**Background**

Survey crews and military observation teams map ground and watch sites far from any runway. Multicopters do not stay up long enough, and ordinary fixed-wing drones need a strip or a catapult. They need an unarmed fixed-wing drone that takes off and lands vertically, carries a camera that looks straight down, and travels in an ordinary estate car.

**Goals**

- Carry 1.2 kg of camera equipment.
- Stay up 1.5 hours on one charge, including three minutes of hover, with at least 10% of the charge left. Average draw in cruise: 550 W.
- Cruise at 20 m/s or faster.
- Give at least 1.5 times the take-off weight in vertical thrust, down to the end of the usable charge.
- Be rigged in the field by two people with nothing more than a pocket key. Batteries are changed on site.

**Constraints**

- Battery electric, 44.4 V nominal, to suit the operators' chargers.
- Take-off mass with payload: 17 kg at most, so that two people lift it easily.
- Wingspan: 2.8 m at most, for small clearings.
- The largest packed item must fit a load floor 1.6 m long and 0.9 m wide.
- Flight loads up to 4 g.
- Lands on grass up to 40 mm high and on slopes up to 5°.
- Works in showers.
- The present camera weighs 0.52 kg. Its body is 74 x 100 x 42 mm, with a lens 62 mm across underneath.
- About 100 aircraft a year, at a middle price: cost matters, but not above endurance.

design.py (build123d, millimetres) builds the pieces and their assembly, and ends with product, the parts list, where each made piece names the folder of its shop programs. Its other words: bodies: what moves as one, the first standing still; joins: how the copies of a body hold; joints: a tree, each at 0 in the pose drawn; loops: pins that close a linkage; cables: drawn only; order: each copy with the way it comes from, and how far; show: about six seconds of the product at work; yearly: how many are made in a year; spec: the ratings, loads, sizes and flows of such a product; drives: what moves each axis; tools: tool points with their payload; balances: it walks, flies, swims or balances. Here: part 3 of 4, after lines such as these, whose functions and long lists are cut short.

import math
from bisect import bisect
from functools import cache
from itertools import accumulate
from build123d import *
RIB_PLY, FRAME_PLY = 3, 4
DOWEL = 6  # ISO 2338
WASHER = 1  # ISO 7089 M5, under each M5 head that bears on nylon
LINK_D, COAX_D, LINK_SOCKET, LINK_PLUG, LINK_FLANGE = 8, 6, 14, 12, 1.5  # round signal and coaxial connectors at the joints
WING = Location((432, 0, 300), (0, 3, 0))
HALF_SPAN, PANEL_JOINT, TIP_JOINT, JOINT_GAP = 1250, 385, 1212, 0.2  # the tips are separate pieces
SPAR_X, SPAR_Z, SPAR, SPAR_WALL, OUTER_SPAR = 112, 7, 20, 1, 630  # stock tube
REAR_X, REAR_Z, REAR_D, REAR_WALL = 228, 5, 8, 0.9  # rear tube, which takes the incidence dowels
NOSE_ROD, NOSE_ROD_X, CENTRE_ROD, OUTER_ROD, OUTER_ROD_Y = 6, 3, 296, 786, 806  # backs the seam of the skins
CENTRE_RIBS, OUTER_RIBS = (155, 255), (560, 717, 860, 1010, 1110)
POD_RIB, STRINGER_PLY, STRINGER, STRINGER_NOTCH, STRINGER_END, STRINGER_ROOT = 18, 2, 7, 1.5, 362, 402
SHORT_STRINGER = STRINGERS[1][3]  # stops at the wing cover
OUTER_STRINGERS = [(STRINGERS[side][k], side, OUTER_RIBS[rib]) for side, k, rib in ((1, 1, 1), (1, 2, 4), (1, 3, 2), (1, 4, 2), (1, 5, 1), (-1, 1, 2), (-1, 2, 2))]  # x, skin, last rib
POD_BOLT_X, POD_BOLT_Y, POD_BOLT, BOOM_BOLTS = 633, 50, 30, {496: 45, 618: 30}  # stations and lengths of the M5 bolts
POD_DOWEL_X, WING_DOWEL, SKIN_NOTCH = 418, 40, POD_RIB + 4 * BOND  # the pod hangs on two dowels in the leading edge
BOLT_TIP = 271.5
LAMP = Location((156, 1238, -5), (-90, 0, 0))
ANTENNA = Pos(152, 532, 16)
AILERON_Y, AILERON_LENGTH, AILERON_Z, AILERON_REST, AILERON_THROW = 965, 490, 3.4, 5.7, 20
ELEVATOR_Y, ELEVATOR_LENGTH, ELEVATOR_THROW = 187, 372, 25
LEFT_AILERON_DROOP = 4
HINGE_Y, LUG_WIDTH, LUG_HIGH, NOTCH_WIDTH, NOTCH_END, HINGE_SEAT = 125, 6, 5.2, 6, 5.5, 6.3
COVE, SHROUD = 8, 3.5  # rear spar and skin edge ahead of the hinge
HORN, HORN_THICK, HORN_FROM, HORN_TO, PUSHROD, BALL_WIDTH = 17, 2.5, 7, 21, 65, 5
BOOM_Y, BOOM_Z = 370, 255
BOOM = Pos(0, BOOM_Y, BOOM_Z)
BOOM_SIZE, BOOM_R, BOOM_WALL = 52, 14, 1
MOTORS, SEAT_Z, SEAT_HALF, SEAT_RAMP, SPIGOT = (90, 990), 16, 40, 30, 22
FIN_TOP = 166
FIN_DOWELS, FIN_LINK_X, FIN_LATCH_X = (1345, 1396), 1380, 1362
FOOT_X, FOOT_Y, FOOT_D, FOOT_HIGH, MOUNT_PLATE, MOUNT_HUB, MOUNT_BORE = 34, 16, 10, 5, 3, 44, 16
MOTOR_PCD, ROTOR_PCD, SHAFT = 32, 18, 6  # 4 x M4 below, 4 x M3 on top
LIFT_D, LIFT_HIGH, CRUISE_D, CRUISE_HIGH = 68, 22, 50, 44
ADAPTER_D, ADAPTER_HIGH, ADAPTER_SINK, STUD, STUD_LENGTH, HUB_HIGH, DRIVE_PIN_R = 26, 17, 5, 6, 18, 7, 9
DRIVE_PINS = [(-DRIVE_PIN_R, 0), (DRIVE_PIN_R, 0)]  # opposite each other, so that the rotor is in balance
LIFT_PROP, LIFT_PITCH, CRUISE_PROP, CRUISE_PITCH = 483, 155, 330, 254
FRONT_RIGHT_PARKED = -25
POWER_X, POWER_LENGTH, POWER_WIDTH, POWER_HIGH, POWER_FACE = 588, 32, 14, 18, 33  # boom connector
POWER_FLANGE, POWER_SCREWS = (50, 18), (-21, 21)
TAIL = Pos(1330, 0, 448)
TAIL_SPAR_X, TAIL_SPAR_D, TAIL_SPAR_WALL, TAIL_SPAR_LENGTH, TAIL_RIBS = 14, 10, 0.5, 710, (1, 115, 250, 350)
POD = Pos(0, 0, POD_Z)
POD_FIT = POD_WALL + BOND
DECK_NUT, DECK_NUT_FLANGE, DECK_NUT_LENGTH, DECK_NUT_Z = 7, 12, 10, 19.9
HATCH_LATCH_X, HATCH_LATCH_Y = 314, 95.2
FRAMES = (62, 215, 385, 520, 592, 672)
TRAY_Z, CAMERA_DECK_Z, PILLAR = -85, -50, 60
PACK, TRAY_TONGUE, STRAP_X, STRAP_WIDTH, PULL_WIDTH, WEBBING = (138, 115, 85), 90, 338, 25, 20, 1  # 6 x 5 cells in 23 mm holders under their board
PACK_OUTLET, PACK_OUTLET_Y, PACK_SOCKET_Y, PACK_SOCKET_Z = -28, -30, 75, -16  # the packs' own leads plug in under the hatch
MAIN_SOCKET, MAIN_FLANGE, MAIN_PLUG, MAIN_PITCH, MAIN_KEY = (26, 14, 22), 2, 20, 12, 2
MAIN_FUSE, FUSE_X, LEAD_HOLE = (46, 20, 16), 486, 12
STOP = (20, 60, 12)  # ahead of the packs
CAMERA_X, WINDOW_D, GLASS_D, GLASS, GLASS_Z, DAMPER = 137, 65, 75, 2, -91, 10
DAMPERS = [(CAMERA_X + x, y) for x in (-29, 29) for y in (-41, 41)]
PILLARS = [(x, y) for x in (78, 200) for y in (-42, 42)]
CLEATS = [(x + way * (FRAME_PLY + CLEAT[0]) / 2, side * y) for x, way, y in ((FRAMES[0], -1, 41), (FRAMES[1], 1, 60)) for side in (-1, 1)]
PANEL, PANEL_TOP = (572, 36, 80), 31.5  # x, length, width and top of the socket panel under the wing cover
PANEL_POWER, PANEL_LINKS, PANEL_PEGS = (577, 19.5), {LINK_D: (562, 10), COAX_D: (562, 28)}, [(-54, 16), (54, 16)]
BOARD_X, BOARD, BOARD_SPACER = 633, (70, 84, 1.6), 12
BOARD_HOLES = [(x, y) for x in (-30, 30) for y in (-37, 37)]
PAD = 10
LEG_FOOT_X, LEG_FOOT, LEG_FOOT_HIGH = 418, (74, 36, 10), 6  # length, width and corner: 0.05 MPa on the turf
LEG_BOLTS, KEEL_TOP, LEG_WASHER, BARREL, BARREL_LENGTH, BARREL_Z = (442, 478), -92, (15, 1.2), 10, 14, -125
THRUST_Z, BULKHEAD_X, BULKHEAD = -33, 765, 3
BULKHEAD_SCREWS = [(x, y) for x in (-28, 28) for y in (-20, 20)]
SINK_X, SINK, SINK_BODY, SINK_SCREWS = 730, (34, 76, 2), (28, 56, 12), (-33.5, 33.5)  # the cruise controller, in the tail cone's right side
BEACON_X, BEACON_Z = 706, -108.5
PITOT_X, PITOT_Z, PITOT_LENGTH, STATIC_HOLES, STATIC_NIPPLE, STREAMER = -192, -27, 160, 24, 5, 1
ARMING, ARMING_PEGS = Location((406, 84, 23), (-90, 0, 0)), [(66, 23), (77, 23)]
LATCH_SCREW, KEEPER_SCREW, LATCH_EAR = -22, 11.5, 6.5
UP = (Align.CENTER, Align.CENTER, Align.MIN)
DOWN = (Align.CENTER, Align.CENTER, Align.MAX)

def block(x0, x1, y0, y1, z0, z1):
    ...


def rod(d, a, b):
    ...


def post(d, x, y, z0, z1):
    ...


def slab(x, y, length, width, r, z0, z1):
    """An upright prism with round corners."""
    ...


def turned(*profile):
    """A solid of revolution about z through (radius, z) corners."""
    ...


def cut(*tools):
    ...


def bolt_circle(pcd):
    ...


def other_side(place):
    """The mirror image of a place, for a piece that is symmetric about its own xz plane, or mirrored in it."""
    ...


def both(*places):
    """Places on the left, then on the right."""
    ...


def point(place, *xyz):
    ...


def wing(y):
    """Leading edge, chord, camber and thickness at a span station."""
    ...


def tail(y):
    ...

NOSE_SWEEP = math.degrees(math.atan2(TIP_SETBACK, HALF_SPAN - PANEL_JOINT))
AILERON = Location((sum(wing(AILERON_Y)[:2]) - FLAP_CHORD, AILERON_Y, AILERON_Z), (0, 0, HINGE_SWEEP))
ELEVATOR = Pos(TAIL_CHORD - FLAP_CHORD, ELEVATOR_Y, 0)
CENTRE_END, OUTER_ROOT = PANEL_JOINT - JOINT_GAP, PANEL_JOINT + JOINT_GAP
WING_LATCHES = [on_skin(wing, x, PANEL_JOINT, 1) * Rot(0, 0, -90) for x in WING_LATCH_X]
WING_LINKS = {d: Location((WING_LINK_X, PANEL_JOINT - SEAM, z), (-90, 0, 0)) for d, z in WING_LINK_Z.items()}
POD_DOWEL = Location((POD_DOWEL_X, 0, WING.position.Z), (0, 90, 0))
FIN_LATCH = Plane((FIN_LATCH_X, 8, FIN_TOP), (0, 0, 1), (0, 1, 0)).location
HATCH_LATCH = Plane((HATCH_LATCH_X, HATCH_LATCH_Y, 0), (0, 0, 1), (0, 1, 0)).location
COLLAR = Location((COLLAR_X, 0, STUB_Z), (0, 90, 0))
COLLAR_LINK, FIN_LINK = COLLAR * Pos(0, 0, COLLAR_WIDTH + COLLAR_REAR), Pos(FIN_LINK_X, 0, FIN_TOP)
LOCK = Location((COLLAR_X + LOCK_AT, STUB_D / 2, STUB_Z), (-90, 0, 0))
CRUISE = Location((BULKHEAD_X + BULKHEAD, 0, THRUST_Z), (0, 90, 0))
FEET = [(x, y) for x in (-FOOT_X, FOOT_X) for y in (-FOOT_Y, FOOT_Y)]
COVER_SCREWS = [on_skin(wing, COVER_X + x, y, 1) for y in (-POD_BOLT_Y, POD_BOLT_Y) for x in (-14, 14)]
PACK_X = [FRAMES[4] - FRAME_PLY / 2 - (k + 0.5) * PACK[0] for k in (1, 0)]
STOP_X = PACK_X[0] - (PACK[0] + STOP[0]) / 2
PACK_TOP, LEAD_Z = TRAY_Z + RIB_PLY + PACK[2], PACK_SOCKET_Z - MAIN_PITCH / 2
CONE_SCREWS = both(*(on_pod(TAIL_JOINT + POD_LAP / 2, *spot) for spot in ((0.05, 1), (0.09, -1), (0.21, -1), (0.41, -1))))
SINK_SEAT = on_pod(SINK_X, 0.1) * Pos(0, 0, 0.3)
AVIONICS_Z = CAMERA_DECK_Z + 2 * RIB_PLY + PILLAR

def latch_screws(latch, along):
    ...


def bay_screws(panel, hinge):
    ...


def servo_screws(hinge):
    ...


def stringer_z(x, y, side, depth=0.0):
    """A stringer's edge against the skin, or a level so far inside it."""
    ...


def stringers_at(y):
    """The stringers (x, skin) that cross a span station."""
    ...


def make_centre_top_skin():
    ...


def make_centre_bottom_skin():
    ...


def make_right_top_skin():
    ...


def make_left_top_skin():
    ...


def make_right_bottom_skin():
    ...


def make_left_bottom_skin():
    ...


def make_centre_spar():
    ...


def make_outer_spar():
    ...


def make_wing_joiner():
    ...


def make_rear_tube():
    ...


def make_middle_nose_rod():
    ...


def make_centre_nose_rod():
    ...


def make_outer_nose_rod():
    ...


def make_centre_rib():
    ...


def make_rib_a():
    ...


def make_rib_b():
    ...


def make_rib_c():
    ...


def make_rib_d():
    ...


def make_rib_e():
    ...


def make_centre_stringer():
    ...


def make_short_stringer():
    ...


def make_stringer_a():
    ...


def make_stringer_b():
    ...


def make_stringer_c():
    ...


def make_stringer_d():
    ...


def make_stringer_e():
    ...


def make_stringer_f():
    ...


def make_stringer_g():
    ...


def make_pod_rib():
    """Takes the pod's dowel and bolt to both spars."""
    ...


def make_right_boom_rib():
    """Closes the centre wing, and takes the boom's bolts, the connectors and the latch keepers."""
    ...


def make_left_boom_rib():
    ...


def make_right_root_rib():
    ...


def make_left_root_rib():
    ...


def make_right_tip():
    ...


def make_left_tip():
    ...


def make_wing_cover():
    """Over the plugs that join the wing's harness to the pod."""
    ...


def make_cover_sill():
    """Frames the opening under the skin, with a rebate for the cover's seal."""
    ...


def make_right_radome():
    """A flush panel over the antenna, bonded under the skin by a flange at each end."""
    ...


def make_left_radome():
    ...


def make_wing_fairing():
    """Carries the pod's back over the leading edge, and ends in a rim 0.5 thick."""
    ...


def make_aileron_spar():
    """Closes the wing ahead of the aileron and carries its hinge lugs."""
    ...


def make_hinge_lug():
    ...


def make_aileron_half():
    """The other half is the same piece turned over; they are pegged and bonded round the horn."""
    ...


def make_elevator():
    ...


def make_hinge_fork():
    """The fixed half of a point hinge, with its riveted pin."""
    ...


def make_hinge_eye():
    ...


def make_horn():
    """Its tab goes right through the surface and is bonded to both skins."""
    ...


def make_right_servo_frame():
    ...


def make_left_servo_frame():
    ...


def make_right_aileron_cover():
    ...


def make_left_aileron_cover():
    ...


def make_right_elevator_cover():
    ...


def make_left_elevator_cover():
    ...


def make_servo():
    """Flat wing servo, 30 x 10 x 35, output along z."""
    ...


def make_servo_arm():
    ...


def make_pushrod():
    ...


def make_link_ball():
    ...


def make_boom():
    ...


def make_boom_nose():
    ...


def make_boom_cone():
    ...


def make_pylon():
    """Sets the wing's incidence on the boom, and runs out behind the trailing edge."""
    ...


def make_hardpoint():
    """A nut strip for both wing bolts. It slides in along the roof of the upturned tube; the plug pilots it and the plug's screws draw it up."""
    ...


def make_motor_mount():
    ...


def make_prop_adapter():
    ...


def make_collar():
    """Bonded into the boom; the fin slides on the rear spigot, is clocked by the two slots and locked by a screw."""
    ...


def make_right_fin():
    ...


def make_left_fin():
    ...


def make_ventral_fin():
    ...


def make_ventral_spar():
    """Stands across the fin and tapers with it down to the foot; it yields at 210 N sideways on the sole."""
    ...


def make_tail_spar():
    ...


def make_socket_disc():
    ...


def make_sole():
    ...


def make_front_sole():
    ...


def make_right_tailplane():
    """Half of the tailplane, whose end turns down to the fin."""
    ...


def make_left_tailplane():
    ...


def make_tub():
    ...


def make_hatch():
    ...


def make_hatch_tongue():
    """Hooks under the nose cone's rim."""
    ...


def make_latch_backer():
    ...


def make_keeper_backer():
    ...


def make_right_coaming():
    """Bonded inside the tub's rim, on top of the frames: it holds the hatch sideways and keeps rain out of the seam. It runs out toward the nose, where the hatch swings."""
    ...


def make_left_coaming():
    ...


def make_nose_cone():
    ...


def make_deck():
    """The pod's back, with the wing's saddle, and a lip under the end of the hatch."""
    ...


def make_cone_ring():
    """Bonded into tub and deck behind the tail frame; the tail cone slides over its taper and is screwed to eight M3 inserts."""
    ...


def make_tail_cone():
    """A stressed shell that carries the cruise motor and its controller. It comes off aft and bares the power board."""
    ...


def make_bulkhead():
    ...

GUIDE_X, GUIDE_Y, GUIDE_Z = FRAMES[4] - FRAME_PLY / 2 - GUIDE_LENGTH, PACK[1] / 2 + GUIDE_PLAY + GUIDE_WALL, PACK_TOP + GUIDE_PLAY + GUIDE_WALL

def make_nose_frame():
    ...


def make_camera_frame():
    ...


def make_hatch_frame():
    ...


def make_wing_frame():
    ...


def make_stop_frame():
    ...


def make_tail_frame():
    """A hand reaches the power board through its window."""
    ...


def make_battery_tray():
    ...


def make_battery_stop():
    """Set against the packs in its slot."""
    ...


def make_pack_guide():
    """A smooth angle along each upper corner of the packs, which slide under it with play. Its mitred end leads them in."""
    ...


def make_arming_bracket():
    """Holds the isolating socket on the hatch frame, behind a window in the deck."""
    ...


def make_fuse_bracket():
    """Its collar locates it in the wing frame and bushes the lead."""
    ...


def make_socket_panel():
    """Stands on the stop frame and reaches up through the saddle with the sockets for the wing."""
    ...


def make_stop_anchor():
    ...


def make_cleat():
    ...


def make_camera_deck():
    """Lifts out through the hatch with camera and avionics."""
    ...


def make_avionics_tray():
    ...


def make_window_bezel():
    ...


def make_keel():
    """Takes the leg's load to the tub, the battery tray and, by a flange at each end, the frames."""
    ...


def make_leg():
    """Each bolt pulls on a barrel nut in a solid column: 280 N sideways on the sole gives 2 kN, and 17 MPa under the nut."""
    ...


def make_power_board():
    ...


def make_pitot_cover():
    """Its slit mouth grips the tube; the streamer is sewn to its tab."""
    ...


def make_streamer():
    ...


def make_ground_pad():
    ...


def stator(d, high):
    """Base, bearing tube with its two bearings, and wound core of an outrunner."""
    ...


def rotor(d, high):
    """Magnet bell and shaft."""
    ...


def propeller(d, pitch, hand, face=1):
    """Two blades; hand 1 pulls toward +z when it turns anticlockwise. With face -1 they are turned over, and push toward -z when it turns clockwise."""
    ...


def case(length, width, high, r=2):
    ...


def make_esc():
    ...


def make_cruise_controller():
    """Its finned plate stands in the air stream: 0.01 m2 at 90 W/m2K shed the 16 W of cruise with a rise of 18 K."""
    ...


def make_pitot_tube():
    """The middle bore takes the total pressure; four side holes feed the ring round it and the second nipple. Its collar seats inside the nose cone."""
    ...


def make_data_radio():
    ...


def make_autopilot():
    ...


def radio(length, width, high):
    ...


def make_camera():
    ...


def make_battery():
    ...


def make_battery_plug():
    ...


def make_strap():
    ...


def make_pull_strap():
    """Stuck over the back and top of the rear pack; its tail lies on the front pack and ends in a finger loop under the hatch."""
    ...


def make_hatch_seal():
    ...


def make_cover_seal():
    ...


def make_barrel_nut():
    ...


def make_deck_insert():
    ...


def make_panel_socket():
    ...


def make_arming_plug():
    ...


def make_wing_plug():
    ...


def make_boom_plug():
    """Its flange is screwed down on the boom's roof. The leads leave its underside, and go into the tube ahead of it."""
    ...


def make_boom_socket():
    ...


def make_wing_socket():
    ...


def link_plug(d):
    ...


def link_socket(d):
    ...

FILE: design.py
def make_latch():
    """Over-centre draw latch, shut: base, lever and bail. The seam is at x = 0."""
    with BuildPart() as latch:
        add([slab(-14, 0, 26, 18, 2, 0, 1), rod(2.4, (-13, -7, 3.4), (-13, 7, 3.4))])
        with BuildSketch(Plane.XZ):
            Polygon((-25, 1), (-5, 1), (-5, 4.5), (-7, 6), (-20, 5.5), (-28, 7), (-28, 5.5), (-25, 4), align=None)
        extrude(amount=4, both=True)
        add(slab(-3.7, 0, 21, 15, 3, 2.6, 4.2) - slab(-3.7, 0, 17.8, 11.8, 1.5, 2, 5))
        cut(*(post(2.4, LATCH_SCREW, y, -1, 2) for y in (-LATCH_EAR, LATCH_EAR)))
    return latch.part


def make_keeper():
    with BuildPart() as keeper:
        add(slab(8, 0, 14, 18, 2, 0, 1))
        with BuildSketch(Plane.XZ):
            Polygon((2, 1), (5.2, 1), (5.2, 4.3), (7, 4.3), (7, 5.5), (3.5, 5.5), align=None)
        extrude(amount=3.5, both=True)
        cut(*(post(2.4, KEEPER_SCREW, y, -1, 2) for y in (-LATCH_EAR, LATCH_EAR)))
    return keeper.part


def make_tip_lamp():
    with BuildPart() as lamp:
        for z, share in ((0, 1), (5, 0.92), (9, 0.7), (12, 0.3)):
            with BuildSketch(Plane.XY.offset(z)):
                Ellipse(21 * share, 6.2 * share)
        loft()
        Cylinder(3, 5, align=DOWN)
    return lamp.part


def round_unit(*profile):
    with BuildPart() as unit:
        with BuildSketch(Plane.XZ):
            Polygon(*profile, align=None)
        revolve(axis=Axis.Z)
    return unit.part


def screw(d, length, head, key):
    """A screw with a hexagon socket; head: its (radius, z) corners."""
    top = head[-1][1]
    with BuildPart() as part:
        add(turned((0, -length), (0.38 * d, -length), (d / 2, 0.12 * d - length), (d / 2, 0), *head, (0, top)))
        with BuildSketch(Plane.XY.offset(top)):
            RegularPolygon(key / 2, 6, major_radius=False)
        extrude(amount=-0.55 * top, mode=Mode.SUBTRACT)
    return part.part


def cap_screw(d, length):
    r, key = {2: (1.9, 1.5), 3: (2.75, 2.5), 5: (4.25, 4)}[d]
    return screw(d, length, [(r, 0), (r, 0.9 * d), (0.9 * r, d)], key)


def button_screw(d, length):
    return screw(d, length, [(0.95 * d, 0), (0.95 * d, 0.08 * d), (0.86 * d, 0.22 * d), (0.42 * d, 0.55 * d)], (d + 1) / 2)


def make_tapping_screw():
    with BuildPart() as part:
        add(turned((0, -6.5), (0.2, -6.5), (1.1, -4.7), (1.1, 0), (2.1, 0), (2.1, 1.1), (1.4, 1.8), (0, 1.8)))
        cut(block(-1.1, 1.1, -0.25, 0.25, 0.9, 2), block(-0.25, 0.25, -1.1, 1.1, 0.9, 2))
    return part.part


def hexagon(d, flats, high, collar=0.0):
    with BuildPart() as part:
        with BuildSketch():
            RegularPolygon(flats / 2, 6, major_radius=False)
        extrude(amount=high)
        if collar:
            Cylinder(0.44 * flats, high + collar, align=UP)
        Hole(d / 2)
    return part.part


def insert(d, length):
    return round_unit((d / 2, -length), (d / 2 + 0.5, -length), (d / 2 + 0.5, 0), (d / 2, 0))


def washer(bore, d, thick):
    return round_unit((bore / 2, 0), (d / 2, 0), (d / 2, thick), (bore / 2, thick))


def dowel(d, length):
    return round_unit((0, 0), (0.4 * d, 0), (d / 2, d / 10), (d / 2, length - d / 10), (0.4 * d, length), (0, length))


# ---------------------------------------------------------------- places in the aircraft; odd copies and first halves of lists are on the left
OVER = Rot(180, 0, 0)
MOUNTS = both(*(BOOM * Pos(x, 0, SEAT_Z + FOOT_HIGH + MOUNT_PLATE) for x in MOTORS))
ROTOR_NAMES = ["front left rotor", "rear left rotor", "front right rotor", "rear right rotor", "pusher"]
ROTORS = [p * Rot(0, 0, a) for p, a in zip(MOUNTS, (0, 0, FRONT_RIGHT_PARKED, 0))] + [POD * CRUISE * Rot(0, 0, 90)]
ADAPTERS = [p * Pos(0, 0, LIFT_HIGH) for p in ROTORS[:4]] + [ROTORS[4] * Pos(0, 0, CRUISE_HIGH)]
HUBS = [p * Pos(0, 0, ADAPTER_HIGH) for p in ADAPTERS]
CONTROL_NAMES = ["left aileron", "right aileron", "left elevator", "right elevator"]
HINGES = both(WING * AILERON) + both(TAIL * ELEVATOR)
SURFACES = [p * Rot(0, a, 0) for p, a in zip(HINGES, (AILERON_REST + LEFT_AILERON_DROOP, AILERON_REST, 0, 0))]
OUTBOARD = [Plane(p).y_dir * side for p, side in zip(HINGES, (-1, 1, -1, 1))]
SERVOS = [Plane(point(p, -PUSHROD, 0, 0), Plane(p).x_dir, out).location for p, out in zip(HINGES, OUTBOARD)]
ARMS = [Plane(p.position, -Plane(s).z_dir, out).location for p, s, out in zip(SERVOS, SURFACES, OUTBOARD)]
RODS = [Plane(point(a, HORN, 0, (HORN_THICK + BALL_WIDTH) / 2), Plane(p).x_dir, out).location for a, p, out in zip(ARMS, HINGES, OUTBOARD)]
BALLS = [p * Pos(x, 0, 0) for p in RODS for x in (0, PUSHROD)]
LINKS = both(WING * WING_LINKS[LINK_D], BOOM * COLLAR_LINK, BOOM * FIN_LINK)
COAX_LINKS = both(WING * WING_LINKS[COAX_D])
PANEL_FACE = POD * Pos(0, 0, PANEL_TOP + LINK_FLANGE)
POD_LINKS = {d: both(PANEL_FACE * Pos(x, y, 0)) for d, (x, y) in PANEL_LINKS.items()}
POD_POWER_LINKS = both(PANEL_FACE * Location((*PANEL_POWER, 0), (180, 0, 90)))
LATCHES = both(*(WING * p for p in WING_LATCHES), BOOM * FIN_LATCH, POD * HATCH_LATCH)
POWER_LINKS = both(BOOM * Pos(POWER_X, 0, POWER_FACE))
PACKS = [POD * Pos(x, 0, TRAY_Z + RIB_PLY) for x in PACK_X]
# Plus is the upper pole on the left and the lower on the right, where the socket is turned half round: either pack suits either socket.
PACK_SOCKETS = [POD * Location((FRAMES[2] - FRAME_PLY / 2 - MAIN_FLANGE, side * PACK_SOCKET_Y, PACK_SOCKET_Z), (0, -90, a)) for side, a in ((-1, 0), (1, 180))]
REGULATOR = POD * Location((FRAMES[5] - FRAME_PLY / 2, 58, -14), (0, -90, 0))
STOP_AT = POD * Pos(STOP_X, 0, TRAY_Z + RIB_PLY)
BOARD_AT = POD * Pos(BOARD_X, 0, TRAY_Z + RIB_PLY + BOARD_SPACER)
AVIONICS = POD * Pos(0, 0, AVIONICS_Z)
CAMERA_DECK = POD * Pos(0, 0, CAMERA_DECK_Z)
PITOT = POD * Pos(PITOT_X, 0, PITOT_Z)
BOLTS = [(x, s * y, length) for s in (-1, 1) for bolts, y in (({POD_BOLT_X: POD_BOLT}, POD_BOLT_Y), (BOOM_BOLTS, BOOM_Y)) for x, length in bolts.items()]


def on_both_wings(x, z=0.0):
    """Places of a stringer, which is turned end for end on the left."""
    return [WING * Location((x, 0, z), (0, 0, a)) for a in (180, 0)]


def copies(piece, places):
    return [place * piece for place in places]


if __name__ == "__main__":
    tapping_screw, adapter, esc, lamp, sole = make_tapping_screw(), make_prop_adapter(), make_esc(), make_tip_lamp(), make_sole()
    assembly = Compound(children=[
        POD * make_tub(),  # Tub-1
        POD * make_deck(),  # Deck-1
        POD * make_hatch(),  # Hatch-1
        POD * make_nose_cone(),  # Nose cone-1
        POD * make_tail_cone(),  # Tail cone-1
        POD * make_cone_ring(),  # Cone ring-1
        *copies(insert(3, 6), [POD * p * Pos(0, 0, -POD_FIT) for p in CONE_SCREWS]),  # Cone insert
        *copies(button_screw(3, 8), [POD * p for p in CONE_SCREWS]),  # Cone screw
        POD * make_hatch_tongue(),  # Hatch tongue-1
        POD * make_left_coaming(),  # Left coaming-1
        POD * make_right_coaming(),  # Right coaming-1
        POD * make_hatch_seal(),  # Hatch seal-1
        *copies(make_latch_backer(), [POD * Location((HATCH_LATCH_X, 0, 0), (0, 0, a)) for a in (180, 0)]),  # Latch backer
        *copies(make_keeper_backer(), [POD * Location((HATCH_LATCH_X, 0, 0), (0, 0, a)) for a in (180, 0)]),  # Keeper backer
        POD * Pos(FRAMES[0], 0, 0) * make_nose_frame(),  # Nose frame-1
        POD * Pos(FRAMES[1], 0, 0) * make_camera_frame(),  # Camera frame-1
        POD * Pos(FRAMES[2], 0, 0) * make_hatch_frame(),  # Hatch frame-1
        POD * Pos(FRAMES[3], 0, 0) * make_wing_frame(),  # Wing frame-1
        POD * Pos(FRAMES[4], 0, 0) * make_stop_frame(),  # Stop frame-1
        POD * Pos(FRAMES[5], 0, 0) * make_tail_frame(),  # Tail frame-1
        POD * Pos(0, 0, TRAY_Z) * make_battery_tray(),  # Battery tray-1
        POD * make_keel(),  # Keel-1
        POD * make_leg(),  # Leg-1
        *copies(cap_screw(5, 40), [POD * Pos(x, 0, KEEL_TOP + LEG_WASHER[1]) for x in LEG_BOLTS]),  # Leg bolt
        *copies(washer(5.3, *LEG_WASHER), [POD * Pos(x, 0, KEEL_TOP) for x in LEG_BOLTS]),  # Leg washer
        *copies(make_barrel_nut(), [POD * Pos(x, 0, BARREL_Z) for x in LEG_BOLTS]),  # Barrel nut
        *copies(sole, both(Pos(1234, BOOM_Y, 0))),  # Sole
        Pos(LEG_FOOT_X, 0, PAD) * make_front_sole(),  # Front sole-1
        POD * make_window_bezel(),  # Window bezel-1
        POD * Pos(CAMERA_X, 0, GLASS_Z) * round_unit((0, 0), (GLASS_D / 2, 0), (GLASS_D / 2, GLASS), (0, GLASS)),  # Camera window-1
        CAMERA_DECK * make_camera_deck(),  # Camera deck-1
        *copies(make_cleat(), [CAMERA_DECK * Pos(x, y, 0) for x, y in CLEATS]),  # Cleat
        *copies(insert(3, 6), [CAMERA_DECK * Pos(x, y, 0) for x, y in CLEATS]),  # Cleat insert
        *copies(button_screw(3, 8), [CAMERA_DECK * Pos(x, y, RIB_PLY) for x, y in CLEATS]),  # Cleat screw
        *copies(round_unit((1.5, 0), (5, 0), (5, DAMPER), (1.5, DAMPER), (1.5, DAMPER + 5), (0, DAMPER + 5), (0, 6.5), (1.5, 6.5)), [CAMERA_DECK * Pos(x, y, RIB_PLY) for x, y in DAMPERS]),  # Damper
        CAMERA_DECK * Pos(CAMERA_X, 0, RIB_PLY + DAMPER) * make_camera(),  # Camera-1
        *copies(hexagon(3, 5.5, PILLAR), [CAMERA_DECK * Pos(x, y, RIB_PLY) for x, y in PILLARS]),  # Pillar
        *copies(button_screw(3, 8), [CAMERA_DECK * Pos(x, y, 0) * OVER for x, y in DAMPERS + PILLARS]),  # Deck screw
        AVIONICS * Pos(0, 0, -RIB_PLY) * make_avionics_tray(),  # Avionics tray-1
        *copies(button_screw(3, 8), [AVIONICS * Pos(x, y, 0) for x, y in PILLARS]),  # Tray screw
        AVIONICS * Pos(164, 0, 0) * case(76, 40, 4),  # Damping pad-1
        AVIONICS * Pos(164, 0, 4) * make_autopilot(),  # Autopilot-1
        AVIONICS * Pos(96, 0, 0) * round_unit((0, 0), (23, 0), (23, 9), (19, 14), (0, 15)),  # Satellite receiver-1
        AVIONICS * Pos(160, -42, 0) * make_data_radio(),  # Data radio-1
        AVIONICS * Pos(172, 42, 0) * radio(32, 20, 9),  # Command receiver-1
        AVIONICS * Pos(110, 42, 0) * case(26, 18, 11),  # Airspeed sensor-1
        PITOT * Rot(0, 90, 0) * make_pitot_tube(),  # Pitot tube-1
        *copies(make_battery(), PACKS),  # Battery
        *copies(make_panel_socket(), PACK_SOCKETS),  # Battery socket
        *copies(make_battery_plug(), PACK_SOCKETS),  # Battery plug
        *copies(make_pack_guide(), [POD * Location((GUIDE_X, side * GUIDE_Y, GUIDE_Z), (a, 0, 0)) for side, a in ((-1, -90), (1, 180))]),  # Pack guide
        PACKS[1] * make_pull_strap(),  # Pull strap-1
        STOP_AT * make_battery_stop(),  # Battery stop-1
        STOP_AT * Pos(0, 0, -RIB_PLY) * make_stop_anchor(),  # Stop anchor-1
        STOP_AT * Pos(0, 0, -RIB_PLY) * insert(5, 10),  # Stop insert-1
        STOP_AT * Pos(0, 0, STOP[2]) * washer(5.3, 10, WASHER),  # Stop washer-1
        STOP_AT * Pos(0, 0, STOP[2] + WASHER) * cap_screw(5, 25),  # Stop bolt-1
        POD * Pos(STRAP_X, 0, TRAY_Z + (RIB_PLY + PACK[2]) / 2) * make_strap(),  # Battery strap-1
        BOARD_AT * make_power_board(),  # Power board-1
        *copies(hexagon(3, 5.5, BOARD_SPACER), [BOARD_AT * Pos(x, y, -BOARD_SPACER) for x, y in BOARD_HOLES]),  # Board spacer
        *copies(button_screw(3, 8), [BOARD_AT * Pos(x, y, 0) * end for end in (Pos(0, 0, -BOARD_SPACER - RIB_PLY) * OVER, Pos(0, 0, BOARD[2])) for x, y in BOARD_HOLES]),  # Board screw
        other_side(REGULATOR) * case(42, 22, 10),  # Avionics regulator-1
        REGULATOR * case(42, 22, 10),  # Servo regulator-1
        POD * make_fuse_bracket(),  # Fuse bracket-1
        POD * Pos(FUSE_X, PACK_SOCKET_Y, LEAD_Z - MAIN_FUSE[2] / 2) * case(*MAIN_FUSE),  # Main fuse-1
        POD * make_socket_panel(),  # Socket panel-1
        *copies(make_wing_socket(), POD_POWER_LINKS),  # Wing socket
        *copies(make_wing_plug(), POD_POWER_LINKS),  # Wing plug
        POD * make_arming_bracket(),  # Arming bracket-1
        POD * ARMING * make_panel_socket(),  # Arming socket-1
        POD * ARMING * make_arming_plug(),  # Arming plug-1
        POD * SINK_SEAT * make_cruise_controller(),  # Cruise controller-1
        *copies(insert(3, 6), [POD * SINK_SEAT * Pos(0, y, 0) for y in SINK_SCREWS]),  # Controller insert
        *copies(button_screw(3, 8), [POD * SINK_SEAT * Pos(0, y, SINK[2]) for y in SINK_SCREWS]),  # Controller screw
        POD * CRUISE * make_bulkhead(),  # Bulkhead-1
        *copies(insert(3, 6), [POD * CRUISE * Pos(x, y, 0) * OVER for x, y in BULKHEAD_SCREWS]),  # Bulkhead insert
        *copies(button_screw(3, 8), [POD * CRUISE * Pos(x, y, -BULKHEAD) * OVER for x, y in BULKHEAD_SCREWS]),  # Bulkhead screw
        POD * CRUISE * stator(CRUISE_D, CRUISE_HIGH),  # Cruise stator-1
        ROTORS[4] * rotor(CRUISE_D, CRUISE_HIGH),  # Cruise rotor-1
        POD * Pos(BEACON_X, 0, BEACON_Z) * round_unit((0, -7), (5, -6.5), (8.5, -4.5), (10.5, -2), (10.5, 0), (5, 0), (5, 9), (0, 9)),  # Beacon-1
        WING * make_centre_top_skin(),  # Centre top skin-1
        WING * make_centre_bottom_skin(),  # Centre bottom skin-1
        WING * Pos(SPAR_X, 0, SPAR_Z) * make_centre_spar(),  # Centre spar-1

        WING * Pos(REAR_X, 0, REAR_Z) * make_rear_tube(),  # Rear tube-1
        WING * Pos(NOSE_ROD_X, 0, 0) * make_middle_nose_rod(),  # Middle nose rod-1
        *copies(make_centre_nose_rod(), both(WING * Pos(NOSE_ROD_X, POD_BOLT_Y + (POD_RIB + CENTRE_ROD + 1) / 2, 0))),  # Centre nose rod
        *copies(make_centre_stringer(), [WING * Location((x, 0, stringer_z(x, 0, side)), (0, 90 - 90 * side, 0)) for x, side in stringers_at(0)]),  # Centre stringer
        *copies(make_short_stringer(), on_both_wings(SHORT_STRINGER, stringer_z(SHORT_STRINGER, 0, 1))),  # Short stringer
        *copies(dowel(DOWEL, WING_DOWEL), both(Pos(0, POD_BOLT_Y, 0) * POD_DOWEL)),  # Pod dowel
        *copies(make_pod_rib(), both(WING * Pos(0, POD_BOLT_Y, 0))),  # Pod rib
        *copies(make_centre_rib(), both(*(WING * Pos(0, y, 0) for y in CENTRE_RIBS))),  # Centre rib
        WING * make_left_boom_rib(),  # Left boom rib-1
        WING * make_right_boom_rib(),  # Right boom rib-1
        WING * make_cover_sill(),  # Cover sill-1
        WING * make_cover_seal(),  # Cover seal-1
        WING * make_wing_cover(),  # Wing cover-1
        *copies(tapping_screw, [WING * p for p in COVER_SCREWS]),  # Cover screw
        POD * make_wing_fairing(),  # Wing fairing-1
        *copies(make_deck_insert(), both(POD * Pos(POD_BOLT_X, POD_BOLT_Y, DECK_NUT_Z))),  # Deck insert
        *copies(cap_screw(5, 30), [Pos(x, y, BOLT_TIP + length) for x, y, length in BOLTS if length == 30]),  # Wing bolt
        *copies(cap_screw(5, 45), [Pos(x, y, BOLT_TIP + length) for x, y, length in BOLTS if length == 45]),  # Long wing bolt
        *copies(washer(5.3, 10, WASHER), [Pos(x, y, BOLT_TIP + length - WASHER) for x, y, length in BOLTS]),  # Wing washer
        WING * make_left_top_skin(),  # Left top skin-1
        WING * make_right_top_skin(),  # Right top skin-1
        WING * make_left_bottom_skin(),  # Left bottom skin-1
        WING * make_right_bottom_skin(),  # Right bottom skin-1
        *copies(make_outer_spar(), both(WING * Pos(SPAR_X, OUTER_ROOT + OUTER_SPAR / 2, SPAR_Z))),  # Outer spar
        *copies(make_outer_nose_rod(), both(WING * Location((wing(OUTER_ROD_Y)[0] + NOSE_ROD_X, OUTER_ROD_Y, 0), (0, 0, -NOSE_SWEEP)))),  # Outer nose rod
        *copies(make_wing_joiner(), both(WING * Pos(SPAR_X, PANEL_JOINT, SPAR_Z))),  # Wing joiner
        *copies(dowel(DOWEL, WING_DOWEL), both(WING * Location((REAR_X, PANEL_JOINT - WING_DOWEL / 2, REAR_Z), (-90, 0, 0)))),  # Wing dowel
        WING * make_left_root_rib(),  # Left root rib-1
        WING * make_right_root_rib(),  # Right root rib-1
        *copies(make_rib_a(), both(WING * Pos(0, OUTER_RIBS[0], 0))),  # Rib A
        *copies(make_rib_b(), both(WING * Pos(0, OUTER_RIBS[1], 0))),  # Rib B
        *copies(make_rib_c(), both(WING * Pos(0, OUTER_RIBS[2], 0))),  # Rib C
        *copies(make_rib_d(), both(WING * Pos(0, OUTER_RIBS[3], 0))),  # Rib D
        *copies(make_rib_e(), both(WING * Pos(0, OUTER_RIBS[4], 0))),  # Rib E
        *copies(make_stringer_a(), on_both_wings(OUTER_STRINGERS[0][0])),  # Stringer A
        *copies(make_stringer_b(), on_both_wings(OUTER_STRINGERS[1][0])),  # Stringer B
        *copies(make_stringer_c(), on_both_wings(OUTER_STRINGERS[2][0])),  # Stringer C
        *copies(make_stringer_d(), on_both_wings(OUTER_STRINGERS[3][0])),  # Stringer D
        *copies(make_stringer_e(), on_both_wings(OUTER_STRINGERS[4][0])),  # Stringer E
        *copies(make_stringer_f(), on_both_wings(OUTER_STRINGERS[5][0])),  # Stringer F
        *copies(make_stringer_g(), on_both_wings(OUTER_STRINGERS[6][0])),  # Stringer G
        *copies(make_aileron_spar(), [HINGES[0] * Location((-2 * COVE - RIB_PLY, 0, 0), (0, 0, 180)), HINGES[1]]),  # Aileron spar
        *copies(make_hinge_lug(), [p * Pos(0, y, 0) for p in HINGES[:2] for y in (-HINGE_Y, HINGE_Y)]),  # Hinge lug
        WING * make_left_radome(),  # Left radome-1
        WING * make_right_radome(),  # Right radome-1
        *copies(case(12, 44, 2), both(WING * ANTENNA * OVER)),  # Antenna
        WING * make_left_tip(),  # Left tip-1
        WING * make_right_tip(),  # Right tip-1
        other_side(WING * LAMP) * lamp,  # Left lamp-1
        WING * LAMP * lamp,  # Right lamp-1
        WING * make_left_servo_frame(),  # Left servo frame-1
        WING * make_right_servo_frame(),  # Right servo frame-1
        WING * make_left_aileron_cover(),  # Left aileron cover-1
        WING * make_right_aileron_cover(),  # Right aileron cover-1
        *copies(make_aileron_half(), [p * Rot(a, 0, 0) for p in SURFACES[:2] for a in (180, 0)]),  # Aileron half
        *copies(make_elevator(), SURFACES[2:]),  # Elevator
        *copies(make_hinge_fork(), [p * Pos(0, y, 0) for p in HINGES for y in (-HINGE_Y, HINGE_Y)]),  # Hinge fork
        *copies(make_hinge_eye(), [p * Pos(0, y, 0) for p in SURFACES for y in (-HINGE_Y, HINGE_Y)]),  # Hinge eye
        *copies(make_horn(), SURFACES),  # Horn
        *copies(make_servo(), SERVOS),  # Servo
        *copies(make_servo_arm(), ARMS),  # Servo arm
        *copies(make_pushrod(), RODS),  # Pushrod
        *copies(make_link_ball(), BALLS),  # Link ball
        *copies(cap_screw(2, 10), [p * Pos(0, 0, BALL_WIDTH / 2) for p in BALLS]),  # Link screw
        *copies(hexagon(2, 4, 1.6), [p * Pos(0, 0, -BALL_WIDTH / 2 - HORN_THICK) * OVER for p in BALLS]),  # Link nut
        *copies(tapping_screw, both(*servo_screws(WING * AILERON)) + both(*servo_screws(TAIL * ELEVATOR))),  # Servo screw
        *copies(tapping_screw, both(*(WING * p for p in bay_screws(wing, AILERON))) + both(*(TAIL * p for p in bay_screws(tail, ELEVATOR)))),  # Bay screw
        *copies(make_boom(), both(BOOM)),  # Boom
        *copies(make_boom_nose(), both(BOOM)),  # Boom nose
        *copies(make_boom_cone(), both(BOOM)),  # Boom cone
        *copies(make_pylon(), both(BOOM)),  # Pylon
        *copies(make_hardpoint(), both(BOOM * Pos(0, 0, BOOM_SIZE / 2 - BOOM_WALL))),  # Hardpoint
        *copies(make_boom_plug(), POWER_LINKS),  # Boom plug
        *copies(button_screw(3, 8), both(*(BOOM * Pos(POWER_X + x, 0, BOOM_SIZE / 2 + LINK_FLANGE) for x in POWER_SCREWS))),  # Plug screw
        *copies(make_boom_socket(), POWER_LINKS),  # Boom socket
        *copies(esc, both(*(BOOM * Pos(x, 0, BOOM_WALL - BOOM_SIZE / 2) for x in MOTORS))),  # Lift controller
        *copies(make_motor_mount(), MOUNTS),  # Motor mount
        *copies(insert(3, 6), [p * Pos(x, y, -MOUNT_PLATE - FOOT_HIGH) for p in MOUNTS for x, y in FEET]),  # Seat insert
        *copies(cap_screw(3, 16), [p * Pos(x, y, 0) for p in MOUNTS for x, y in FEET]),  # Mount screw
        *copies(stator(LIFT_D, LIFT_HIGH), MOUNTS),  # Lift stator
        *copies(rotor(LIFT_D, LIFT_HIGH), ROTORS[:4]),  # Lift rotor
        *copies(button_screw(4, 8), [p * Pos(x, y, -MOUNT_PLATE) * OVER for p in (*MOUNTS, POD * CRUISE) for x, y in bolt_circle(MOTOR_PCD)]),  # Motor screw
        *copies(adapter, [ADAPTERS[k] for k in (0, 3)]),  # Bright adapter
        *copies(adapter, [ADAPTERS[k] for k in (1, 2, 4)]),  # Black adapter
        *copies(cap_screw(3, 16), [p * Pos(x, y, -ADAPTER_SINK) for p in HUBS for x, y in bolt_circle(ROTOR_PCD)]),  # Adapter screw
        *copies(dowel(3, 20), [p * Pos(x, y, 0) for p in ADAPTERS for x, y in DRIVE_PINS]),  # Drive pin
        *copies(propeller(LIFT_PROP, LIFT_PITCH, -1), [HUBS[0], HUBS[3]]),  # Clockwise propeller
        *copies(propeller(LIFT_PROP, LIFT_PITCH, 1), [HUBS[1], HUBS[2]]),  # Anticlockwise propeller
        HUBS[4] * propeller(CRUISE_PROP, CRUISE_PITCH, 1, face=-1),  # Pusher propeller-1
        *copies(washer(6.4, 12, 1.6), [p * Pos(0, 0, HUB_HIGH) for p in HUBS]),  # Propeller washer
        *copies(hexagon(STUD, 10, 5.2, 1.8), [p * Pos(0, 0, HUB_HIGH + 1.6) for p in HUBS]),  # Propeller nut
        *copies(make_collar(), both(BOOM * COLLAR)),  # Collar
        *copies(make_socket_disc(), both(BOOM * COLLAR_LINK * Pos(0, 0, -LINK_FLANGE))),  # Socket disc
        *copies(button_screw(3, 8), both(BOOM * LOCK)),  # Lock screw
        other_side(BOOM) * make_left_fin(),  # Left fin-1
        BOOM * make_right_fin(),  # Right fin-1
        *copies(make_ventral_fin(), both(BOOM)),  # Ventral fin
        *copies(make_ventral_spar(), both(BOOM)),  # Ventral spar
        *copies(dowel(DOWEL, 24), both(*(BOOM * Pos(x, 0, FIN_TOP - 12) for x in FIN_DOWELS))),  # Fin dowel
        TAIL * make_left_tailplane(),  # Left tailplane-1
        TAIL * make_right_tailplane(),  # Right tailplane-1
        TAIL * Pos(TAIL_SPAR_X, 0, 0) * make_tail_spar(),  # Tail spar-1
        TAIL * make_left_elevator_cover(),  # Left elevator cover-1
        TAIL * make_right_elevator_cover(),  # Right elevator cover-1
        *copies(link_socket(LINK_D), LINKS + POD_LINKS[LINK_D]),  # Signal socket
        *copies(link_plug(LINK_D), LINKS + POD_LINKS[LINK_D]),  # Signal plug
        *copies(link_socket(COAX_D), COAX_LINKS + POD_LINKS[COAX_D]),  # Coaxial socket
        *copies(link_plug(COAX_D), COAX_LINKS + POD_LINKS[COAX_D]),  # Coaxial plug
        *copies(make_latch(), LATCHES),  # Latch
        *copies(make_keeper(), LATCHES),  # Keeper
        *copies(tapping_screw, [p for latch in LATCHES for along in (LATCH_SCREW, KEEPER_SCREW) for p in latch_screws(latch, along)]),  # Latch screw
        PITOT * make_pitot_cover(),  # Pitot cover-1
        PITOT * make_streamer(),  # Streamer-1
        Location((381, -20, 0), (0, 0, 38)) * make_ground_pad(),  # Ground pad-1
    ])


# ---------------------------------------------------------------- pieces
GREY, BLACK = "#8793a5 paint", "black plastic"
ALU, HARD_ALU = "aluminium 6061-T6", "aluminium 7075-T6"
SIDES = ("Left", "Right")


def handed(*names):
    return [f"{side} {name}" for name in names for side in SIDES]


def made(material, finish, *names, **more):
    return {name: {"folder": name.lower().replace(" ", "_"), "material": material, "finish": finish, **more} for name in names}


def unit(name, finish, grams, **more):
    return {"bought": name, "finish": finish, "grams": grams, **more}


def standard(name, finish, *uses):
    return {use: {"bought": name, "finish": finish} for use in uses}


def thread(d, z0, z1, spots=((0, 0),), male=False):
    return [{"male": male, "d": d, "pitch": {2: 0.4, 3: 0.5, 4: 0.7, 5: 0.8}[d], "from": [x, y, z0], "to": [x, y, z1]} for x, y in spots]


LIFT_MOTOR = "brushless outrunner motor 6007, 210 rpm/V, 44.4 V 1400 W, on two ball bearings"
CRUISE_MOTOR = "brushless outrunner motor 4120 with parking sensor, 250 rpm/V, 44.4 V 1300 W, on two ball bearings"
SERVO = "digital wing servo 30 x 10 x 35, metal gears, 8 V, 1.1 N m"
BALL_LINK = "pushrod with two M2 ball links, 65 between centres"
DRAW_LATCH = "stainless over-centre draw latch 42 x 18, sprung bail with 1 mm of take-up, and keeper"
POINT_HINGE = "nylon point hinge 3 x 40 with riveted steel pin"
POWER_LINK = "keyed blind-mate connector, 2 x 80 A (140 A peak) and 8 signal poles"
SIGNAL_LINK = "keyed push-fit round connector 8 mm, flanged, 4 poles 4 A"
COAX_LINK = "blind-mate coaxial connector BMA, flanged, 50 ohm"
PACK_LINK = "keyed plug and flanged socket with two 8 mm poles, 150 A (300 A peak)"
LOOP_KEY = "anti-spark isolating plug and flanged socket with two 8 mm poles, 150 A (300 A peak)"
SEAL_TAPE = "self-adhesive closed-cell foam sealing tape {} x 1.5".format
OUTER_STRINGER_NAMES = [f"Stringer {letter}" for letter in "ABCDEFG"]
PIECES = {
    **made("ABS", GREY, "Tub", "Hatch", "Centre top skin", "Centre bottom skin", *handed("top skin", "bottom skin")),
    **made("PA12", GREY, "Deck", "Nose cone", "Tail cone", "Leg", "Wing fairing", "Wing cover", "Boom nose", "Boom cone", "Pylon", "Ventral fin", "Aileron half", "Elevator",
           *handed("tip", "radome", "fin", "tailplane", "aileron cover", "elevator cover")),
    **made("PA12", "grey plastic", "Hatch tongue", "Latch backer", "Keeper backer", "Keel", "Window bezel", "Cone ring", "Cleat", "Battery stop", "Stop anchor",
           "Arming bracket", "Fuse bracket", "Socket panel", "Cover sill", "Pod rib", "Hinge lug", *handed("coaming", "boom rib", "root rib", "servo frame")),
    **made("plywood", "plywood", "Nose frame", "Camera frame", "Hatch frame", "Wing frame", "Stop frame", "Tail frame", "Battery tray", "Camera deck", "Avionics tray",
           "Centre rib", "Rib A", "Rib B", "Rib C", "Rib D", "Rib E", "Centre stringer", "Short stringer", *OUTER_STRINGER_NAMES, "Aileron spar", "Socket disc"),
    **made("beech", "beech", "Middle nose rod", "Centre nose rod", "Outer nose rod"),
    **made(HARD_ALU, "aluminium", "Rear tube", "Tail spar", "Ventral spar"),
    **made(ALU, "aluminium", "Centre spar", "Outer spar", "Wing joiner", "Hardpoint", "Collar", "Bulkhead", "Horn"),
    **made(ALU, GREY, "Boom"),
    **made(ALU, "black anodised", "Motor mount"),
    **made(ALU, "aluminium", "Bright adapter", folder="prop_adapter"),
    **made(ALU, "black anodised", "Black adapter", folder="prop_adapter"),
    **made("PVC", "white plastic", "Pack guide"),
    **made("rubber EPDM", "black rubber", "Sole", "Front sole"),
    **made("FR4", "green plastic", "Power board"),
    **made("PA12", BLACK, "Pitot cover", flexible=True),
    **made("fabric", "#8e1b2b fabric", "Streamer"),
    "Ground pad": unit("landing pad of closed-cell foam 230 x 210 x 10", "#565c66 plastic", 40, prop=True),
    "Lift stator": unit(LIFT_MOTOR, "blackened steel", 125, threads=thread(4, 0, 6.5, bolt_circle(MOTOR_PCD))),
    "Lift rotor": unit(LIFT_MOTOR, "black paint", 85, threads=thread(3, LIFT_HIGH, LIFT_HIGH - 5, bolt_circle(ROTOR_PCD))),
    "Cruise stator": unit(CRUISE_MOTOR, "blackened steel", 190, threads=thread(4, 0, 6.5, bolt_circle(MOTOR_PCD))),
    "Cruise rotor": unit(CRUISE_MOTOR, "black paint", 110, threads=thread(3, CRUISE_HIGH, CRUISE_HIGH - 5, bolt_circle(ROTOR_PCD))),
    "Clockwise propeller": unit("carbon propeller 483 x 155, clockwise", BLACK, 34),
    "Anticlockwise propeller": unit("carbon propeller 483 x 155, anticlockwise", BLACK, 34),
    "Pusher propeller": unit("carbon pusher propeller 330 x 254", BLACK, 30),
    "Lift controller": unit("brushless motor controller 44.4 V 60 A", "black paint", 58),
    "Cruise controller": unit("sealed brushless motor controller 44.4 V 60 A on a finned aluminium heat sink, with propeller parking", "black paint", 72),
    "Servo": unit(SERVO, "#9c2226 paint", 26),
    "Servo arm": unit(SERVO, "aluminium", 2, threads=thread(2, -HORN_THICK / 2, HORN_THICK / 2, [(HORN, 0)])),
    "Pushrod": unit(BALL_LINK, BLACK, 3),
    "Link ball": unit(BALL_LINK, "brass", 0.5),
    "Hinge fork": unit(POINT_HINGE, "grey plastic", 0.3),
    "Hinge eye": unit(POINT_HINGE, "grey plastic", 0.2),
    "Battery": unit("lithium-ion battery pack 6S5P 21700, 22.2 V 25 Ah, 125 A (225 A for 10 s), with protection board and thermistor", "#27509b plastic", 2200),
    "Battery plug": unit(PACK_LINK, "yellow plastic", 18),
    "Battery socket": unit(PACK_LINK, "yellow plastic", 18),
    "Battery strap": unit("hook-and-loop strap 25 x 450", "black fabric", 10, material="fabric"),
    "Pull strap": unit("self-adhesive webbing pull strap 20 x 400 with finger loop", "#d9741a fabric", 6, material="fabric"),
    "Hatch seal": unit(SEAL_TAPE(5), "black foam", 0.5, material="foam"),
    "Cover seal": unit(SEAL_TAPE(3), "black foam", 0.3, material="foam"),
    "Autopilot": unit("autopilot with gyroscopes, accelerometers and barometer, 5 V 3 W", "#d9741a plastic", 75),
    "Damping pad": unit("self-adhesive damping foam 4 mm", "dark grey foam", 2, material="foam"),
    "Satellite receiver": unit("satellite receiver with compass, 5 V 0.5 W", BLACK, 35),
    "Data radio": unit("data radio 2.4 GHz with two SMA antenna jacks, 5 V 4 W", "aluminium", 45),
    "Command receiver": unit("command receiver with antenna, 5 V 0.5 W", BLACK, 12),
    "Antenna": unit("flat dipole antenna 2.4 GHz", "green plastic", 3),
    "Airspeed sensor": unit("differential and static pressure sensor with two ports, 5 V 0.1 W", BLACK, 8),
    "Pitot tube": unit("pitot-static tube 6 x 160", "black paint", 12),
    "Camera": unit("mapping camera with 35 mm lens, 8 V 6 W", BLACK, 520, threads=thread(3, 0, 7, [(x - CAMERA_X, y) for x, y in DAMPERS])),
    "Camera window": unit(f"optical glass disc {GLASS_D} x {GLASS}", "clear", 22, material="glass"),
    "Damper": unit("rubber bobbin mount 10 x 10, M3 male and female", "black rubber", 3, threads=thread(3, 0, 6.5) + thread(3, DAMPER, DAMPER + 5, male=True)),
    "Pillar": unit("aluminium hexagon spacer M3 x 60", "aluminium", 3, threads=thread(3, 0, PILLAR)),
    "Board spacer": unit("aluminium hexagon spacer M3 x 12", "aluminium", 0.7, threads=thread(3, 0, BOARD_SPACER)),
    "Avionics regulator": unit("step-down regulator 60 V to 5 V 5 A", "black paint", 22),
    "Servo regulator": unit("step-down regulator 60 V to 8 V 10 A", "black paint", 26),
    "Main fuse": unit("bolt-down fuse 58 V 125 A in its holder", BLACK, 30),
    "Arming socket": unit(LOOP_KEY, BLACK, 18),
    "Arming plug": unit(LOOP_KEY, BLACK, 20),
    "Boom plug": unit(POWER_LINK, BLACK, 18),
    "Boom socket": unit(POWER_LINK, BLACK, 14),
    "Wing plug": unit(POWER_LINK, BLACK, 16),
    "Wing socket": unit(POWER_LINK, BLACK, 15),
    "Signal plug": unit(SIGNAL_LINK, BLACK, 2),
    "Signal socket": unit(SIGNAL_LINK, BLACK, 2),
    "Coaxial plug": unit(COAX_LINK, "brass", 2),
    "Coaxial socket": unit(COAX_LINK, "brass", 2),
    "Left lamp": unit("LED navigation lamp, red, 8 V 1 W", "#ff4a26 plastic", 6),
    "Right lamp": unit("LED navigation lamp, green, 8 V 1 W", "#27c452 plastic", 6),
    "Beacon": unit("LED beacon, white, 8 V 1 W", "white plastic", 6),
    "Latch": unit(DRAW_LATCH, "stainless steel", 7),
    "Keeper": unit(DRAW_LATCH, "stainless steel", 2),
    "Deck insert": unit("flanged brass heat-set insert M5 x 10, flange 12", "brass", 2.4, material="brass", threads=thread(5, -1, DECK_NUT_LENGTH)),
    "Barrel nut": unit("stainless barrel nut M5, 10 x 14", "stainless steel", 7, material="stainless steel", threads=thread(5, -BARREL / 2, BARREL / 2)),
    "Leg washer": unit("large washer ISO 7093 for M5", "stainless steel", 1.5, material="stainless steel"),
    **standard("ISO4762 M5x30", "blackened steel", "Wing bolt"),
    **standard("ISO4762 M5x40", "blackened steel", "Leg bolt"),
    **standard("ISO4762 M5x45", "stainless steel", "Long wing bolt"),
    **standard("ISO4762 M5x25", "stainless steel", "Stop bolt"),
    **standard("ISO4762 M3x16", "stainless steel", "Mount screw", "Adapter screw"),
    **standard("ISO4762 M2x10", "stainless steel", "Link screw"),
    **standard("ISO7380 M4x8", "stainless steel", "Motor screw"),
    **standard("ISO7380 M3x8", "stainless steel", "Deck screw", "Tray screw", "Board screw", "Bulkhead screw", "Lock screw", "Cleat screw",
               "Cone screw", "Controller screw", "Plug screw"),
    **standard("TAPPING 2.2x6.5", "blackened steel", "Latch screw", "Cover screw", "Servo screw", "Bay screw"),
    **standard("INSERT M5x10", "brass", "Stop insert"),
    **standard("INSERT M3x6", "brass", "Seat insert", "Bulkhead insert", "Cleat insert", "Cone insert", "Controller insert"),
    **standard("ISO2338 6x40", "stainless steel", "Wing dowel", "Pod dowel"),
    **standard("ISO2338 6x24", "stainless steel", "Fin dowel"),
    **standard("ISO2338 3x20", "stainless steel", "Drive pin"),
    **standard("ISO4032 M2", "stainless steel", "Link nut"),
    **standard("ISO7089 M5", "stainless steel", "Wing washer", "Stop washer"),
    **standard("ISO7089 M6", "stainless steel", "Propeller washer"),
    **standard("ISO7040 M6", "stainless steel", "Propeller nut"),
}


# ---------------------------------------------------------------- what moves
def batch(name, count, k=0):
    """The k-th set of count copies."""
    return [f"{name}-{k * count + i + 1}" for i in range(count)]


def way(place, sign=1):
    return list(Plane(place).z_dir * sign)


def hinge(name, on, moves, place, **more):
    return {"name": name, "type": "hinge", "on": on, "moves": moves, "at": list(place.position), "axis": way(place), **more}


STATORS = [*batch("Lift stator", 4), "Cruise stator-1"]
BELLS = [*batch("Lift rotor", 4), "Cruise rotor-1"]
HUB_ADAPTERS = ["Bright adapter-1", "Black adapter-1", "Black adapter-2", "Bright adapter-2", "Black adapter-3"]
PROPELLERS = ["Clockwise propeller-1", "Anticlockwise propeller-1", "Anticlockwise propeller-2", "Clockwise propeller-2", "Pusher propeller-1"]
bodies, joints, loops, drives, joins = {"airframe": ["Tub-1"]}, [], [], [], []

# With full payload a lift rotor hovers at 36 N, 5200 rpm, 0.88 N m and 19 A, and gives 60 N at 6700 rpm, 1.45 N m and 32 A: 1.65 times the weight in all.
# That takes 31.9 V of back voltage, 3.1 V in the winding and 5.1 V in packs and leads, which the packs still give at their 15% reserve (40.2 V).
# The pusher meets 13 N of drag at 22 m/s with 7000 rpm and 0.55 N m. Its disc clears bare ground by 52 mm, and its controller parks the blades level for hover.
# Each drive pin is shut in between the motor's bell and a blind hole in the propeller.
for k, name in enumerate(ROTOR_NAMES):
    n = k + 1
    bodies[name] = [BELLS[k], HUB_ADAPTERS[k], PROPELLERS[k], *batch("Drive pin", 2, k), f"Propeller washer-{n}", f"Propeller nut-{n}", *batch("Adapter screw", 4, k)]
    joints.append(hinge(name, "airframe", name, ROTORS[k]))
    rated, peak, rpm = (0.9, 1.8, 6700) if k < 4 else (0.8, 1.35, 9000)
    drives.append({"joint": name, "by": [STATORS[k], BELLS[k]], "rated": rated, "peak": peak, "speed": 6 * rpm, "brake": False})

# Arm, pushrod and horn are a parallelogram: each surface turns as its servo does, trailing edge down for a positive angle.
# The air asks 0.1 N m of a servo at full throw and 30 m/s. Hinge pin, ball links and output shaft have 0.06 mm of play in all: 0.2 degrees.
for k, name in enumerate(CONTROL_NAMES):
    n, to_right = k + 1, Rot(180 * (1 - k % 2), 0, 0)
    throw, drawn = AILERON_THROW if k < 2 else ELEVATOR_THROW, LEFT_AILERON_DROOP * (k == 0)
    ends = [[f"{piece}-{2 * k + i}" for piece in ("Link ball", "Link screw", "Link nut")] for i in (1, 2)]
    surface = batch("Aileron half", 2, k) if k < 2 else [f"Elevator-{n - 2}"]
    bodies |= {f"{name} arm": [f"Servo arm-{n}", *ends[0]], f"{name} rod": [f"Pushrod-{n}"], name: [*surface, f"Horn-{n}", *batch("Hinge eye", 2, k), *ends[1]]}
    joints += [hinge(name, "airframe", f"{name} arm", SERVOS[k] * to_right, range=[-throw - drawn, throw - drawn]),
               hinge(f"{name} link", f"{name} arm", f"{name} rod", RODS[k] * to_right),  # a ball link that works in one plane
               hinge(f"{name} hinge", "airframe", name, HINGES[k] * Rot(-90, 0, 0))]
    bonded = [*((f"Horn-{n}", half) for half in surface), *zip(batch("Hinge eye", 2, k), surface * 2), *zip(surface, surface[1:])]
    joins += [[*pair, "glue"] for pair in bonded]
    loops.append({"between": [f"{name} rod", name], "at": list(BALLS[2 * k + 1].position), "axis": way(RODS[k])})
    drives.append({"joint": name, "by": [f"Servo-{n}", f"Servo arm-{n}"], "rated": 0.3, "peak": 1.1, "speed": 400, "brake": False})


# ---------------------------------------------------------------- what is bonded
# Structure is bonded with epoxy; joiners, dowels and connectors set while their joint is mated, so they line up, and each connector's flange takes the push.
# Screws in metal get threadlocker; the M5 bolts that bear on nylon are tightened to 1 N m.
def glue(pieces, *to):
    joins.extend([piece, other, "glue"] for piece in pieces for other in to)


POD_FRAMES = [f"{name} frame-1" for name in ("Nose", "Camera", "Hatch", "Wing", "Stop", "Tail")]
CENTRE_SKINS = ("Centre top skin-1", "Centre bottom skin-1")
POD_SOCKETS, POD_PLUGS = ([*batch(f"Wing {half}", 2), *batch(f"Signal {half}", 2, 3), *batch(f"Coaxial {half}", 2, 1)] for half in ("socket", "plug"))
TOP_STRINGERS, BOTTOM_STRINGERS = ([f"Centre stringer-{n}" for n, (x, side) in enumerate(stringers_at(0), 1) if side == skin] for skin in (1, -1))
glue([*POD_FRAMES, "Deck-1", "Nose cone-1", "Cone ring-1", "Keel-1", "Window bezel-1", *batch("Latch backer", 2), *handed("coaming-1")], "Tub-1")
glue([*POD_FRAMES[1:], "Keel-1", "Stop anchor-1"], "Battery tray-1")
glue(POD_FRAMES[2:4], "Keel-1")
glue([*batch("Battery socket", 2), "Arming bracket-1"], "Hatch frame-1")
glue(batch("Pack guide", 2), *POD_FRAMES[2:4])
glue([*POD_SOCKETS, "Stop frame-1"], "Socket panel-1")
glue(batch("Cleat", 2), "Nose frame-1")
glue(batch("Cleat", 2, 1), "Camera frame-1")
glue([*POD_FRAMES[2:], "Cone ring-1", "Socket panel-1", "Hatch seal-1"], "Deck-1")
glue(["Hatch tongue-1", *batch("Keeper backer", 2)], "Hatch-1")
glue(["Damping pad-1", "Satellite receiver-1", "Data radio-1", "Command receiver-1", "Airspeed sensor-1"], "Avionics tray-1")
glue(["Avionics regulator-1", "Servo regulator-1"], "Tail frame-1")
glue(["Main fuse-1", "Wing frame-1"], "Fuse bracket-1")
for pair in (("Autopilot-1", "Damping pad-1"), ("Arming socket-1", "Arming bracket-1"), ("Pull strap-1", "Battery-2"), ("Beacon-1", "Tail cone-1"), ("Pitot tube-1", "Nose cone-1"),
             ("Camera window-1", "Window bezel-1"), ("Front sole-1", "Leg-1"), ("Wing fairing-1", CENTRE_SKINS[0]), CENTRE_SKINS, ("Left tailplane-1", "Right tailplane-1")):
    glue(pair[:1], pair[1])
glue([*batch("Pod rib", 2), *batch("Centre rib", 4), *handed("boom rib-1")], "Centre spar-1", "Rear tube-1", *CENTRE_SKINS)
glue(CENTRE_SKINS, "Middle nose rod-1", *batch("Centre nose rod", 2))
for stringers, skin in zip((TOP_STRINGERS, BOTTOM_STRINGERS), CENTRE_SKINS):
    glue(stringers, skin, *batch("Pod rib", 2), *batch("Centre rib", 4), *handed("boom rib-1"))
glue([CENTRE_SKINS[0], *batch("Pod rib", 2), "Cover seal-1"], "Cover sill-1")
for k, side in enumerate(SIDES):
    n, skins = k + 1, (f"{side} top skin-1", f"{side} bottom skin-1")
    ribs = [f"{side} root rib-1", *(f"Rib {letter}-{n}" for letter in "ABCDE")]
    sockets, plugs = batch("Signal socket", 3, k), batch("Signal plug", 3, k)
    glue([f"Pod dowel-{n}"], f"Pod rib-{n}")
    glue([f"Short stringer-{n}"], CENTRE_SKINS[0], *batch("Centre rib", 2, k))
    glue([f"Boom socket-{n}", sockets[0], f"Coaxial socket-{n}"], f"{side} boom rib-1")
    for name, (x, skin, last) in zip(OUTER_STRINGER_NAMES, OUTER_STRINGERS):
        glue([f"{name}-{n}"], skins[skin < 0], *ribs[:OUTER_RIBS.index(last) + 2])
    glue([*ribs, f"Outer nose rod-{n}", f"Aileron spar-{n}", f"{side} tip-1", f"{side} servo frame-1"], *skins)
    glue([*ribs[:-1], f"Wing joiner-{n}"], f"Outer spar-{n}")
    glue(skins[:1], skins[1])
    glue([f"Wing dowel-{n}", plugs[0], f"Coaxial plug-{n}"], ribs[0])
    for lug, fork in zip(batch("Hinge lug", 2, k), batch("Hinge fork", 2, k)):
        glue([lug], f"Aileron spar-{n}", fork)
    glue([skins[0], f"Antenna-{n}"], f"{side} radome-1")
    glue([f"{side} lamp-1"], f"{side} tip-1")
    glue([f"Boom nose-{n}", f"Boom cone-{n}", f"Pylon-{n}", f"Hardpoint-{n}", *batch("Lift controller", 2, k)], f"Boom-{n}")
    glue([f"Boom cone-{n}", f"Socket disc-{n}"], f"Collar-{n}")
    glue([sockets[1]], f"Socket disc-{n}")
    glue([plugs[1], sockets[2], f"Ventral spar-{n}", f"Ventral fin-{n}", *batch("Fin dowel", 2, k)], f"{side} fin-1")
    glue([f"Ventral spar-{n}", f"Sole-{n}"], f"Ventral fin-{n}")
    glue([plugs[2], "Tail spar-1", *batch("Hinge fork", 2, k + 2)], f"{side} tailplane-1")
INSERTS = {"Deck-1": batch("Deck insert", 2), "Cone ring-1": batch("Cone insert", 8), "Tail cone-1": batch("Bulkhead insert", 4) + batch("Controller insert", 2), "Stop anchor-1": ["Stop insert-1"],
           **{f"Cleat-{n}": [f"Cleat insert-{n}"] for n in range(1, 5)},
           **{seat: batch("Seat insert", 4, k) for k, seat in enumerate(("Boom nose-1", "Boom cone-1", "Boom nose-2", "Boom cone-2"))}}
joins += [[name, piece, "press"] for piece, names in INSERTS.items() for name in names]  # melted in; their knurls stand 0.3 into the nylon and are not drawn
joins += [["Battery strap-1", piece, "tie"] for piece in ("Battery-1", "Battery tray-1")]  # closed by hook and loop
joins += [["Pitot cover-1", "Pitot tube-1", "clamp"], ["Streamer-1", "Pitot cover-1", "sew"], ["Front sole-1", "Ground pad-1", "rests"]]

# ---------------------------------------------------------------- order of assembly
ABOVE, BELOW, AHEAD, BEHIND = [0, 0, 1], [0, 0, -1], [-1, 0, 0], [1, 0, 0]
OUT = ([0, -1, 0], [0, 1, 0])
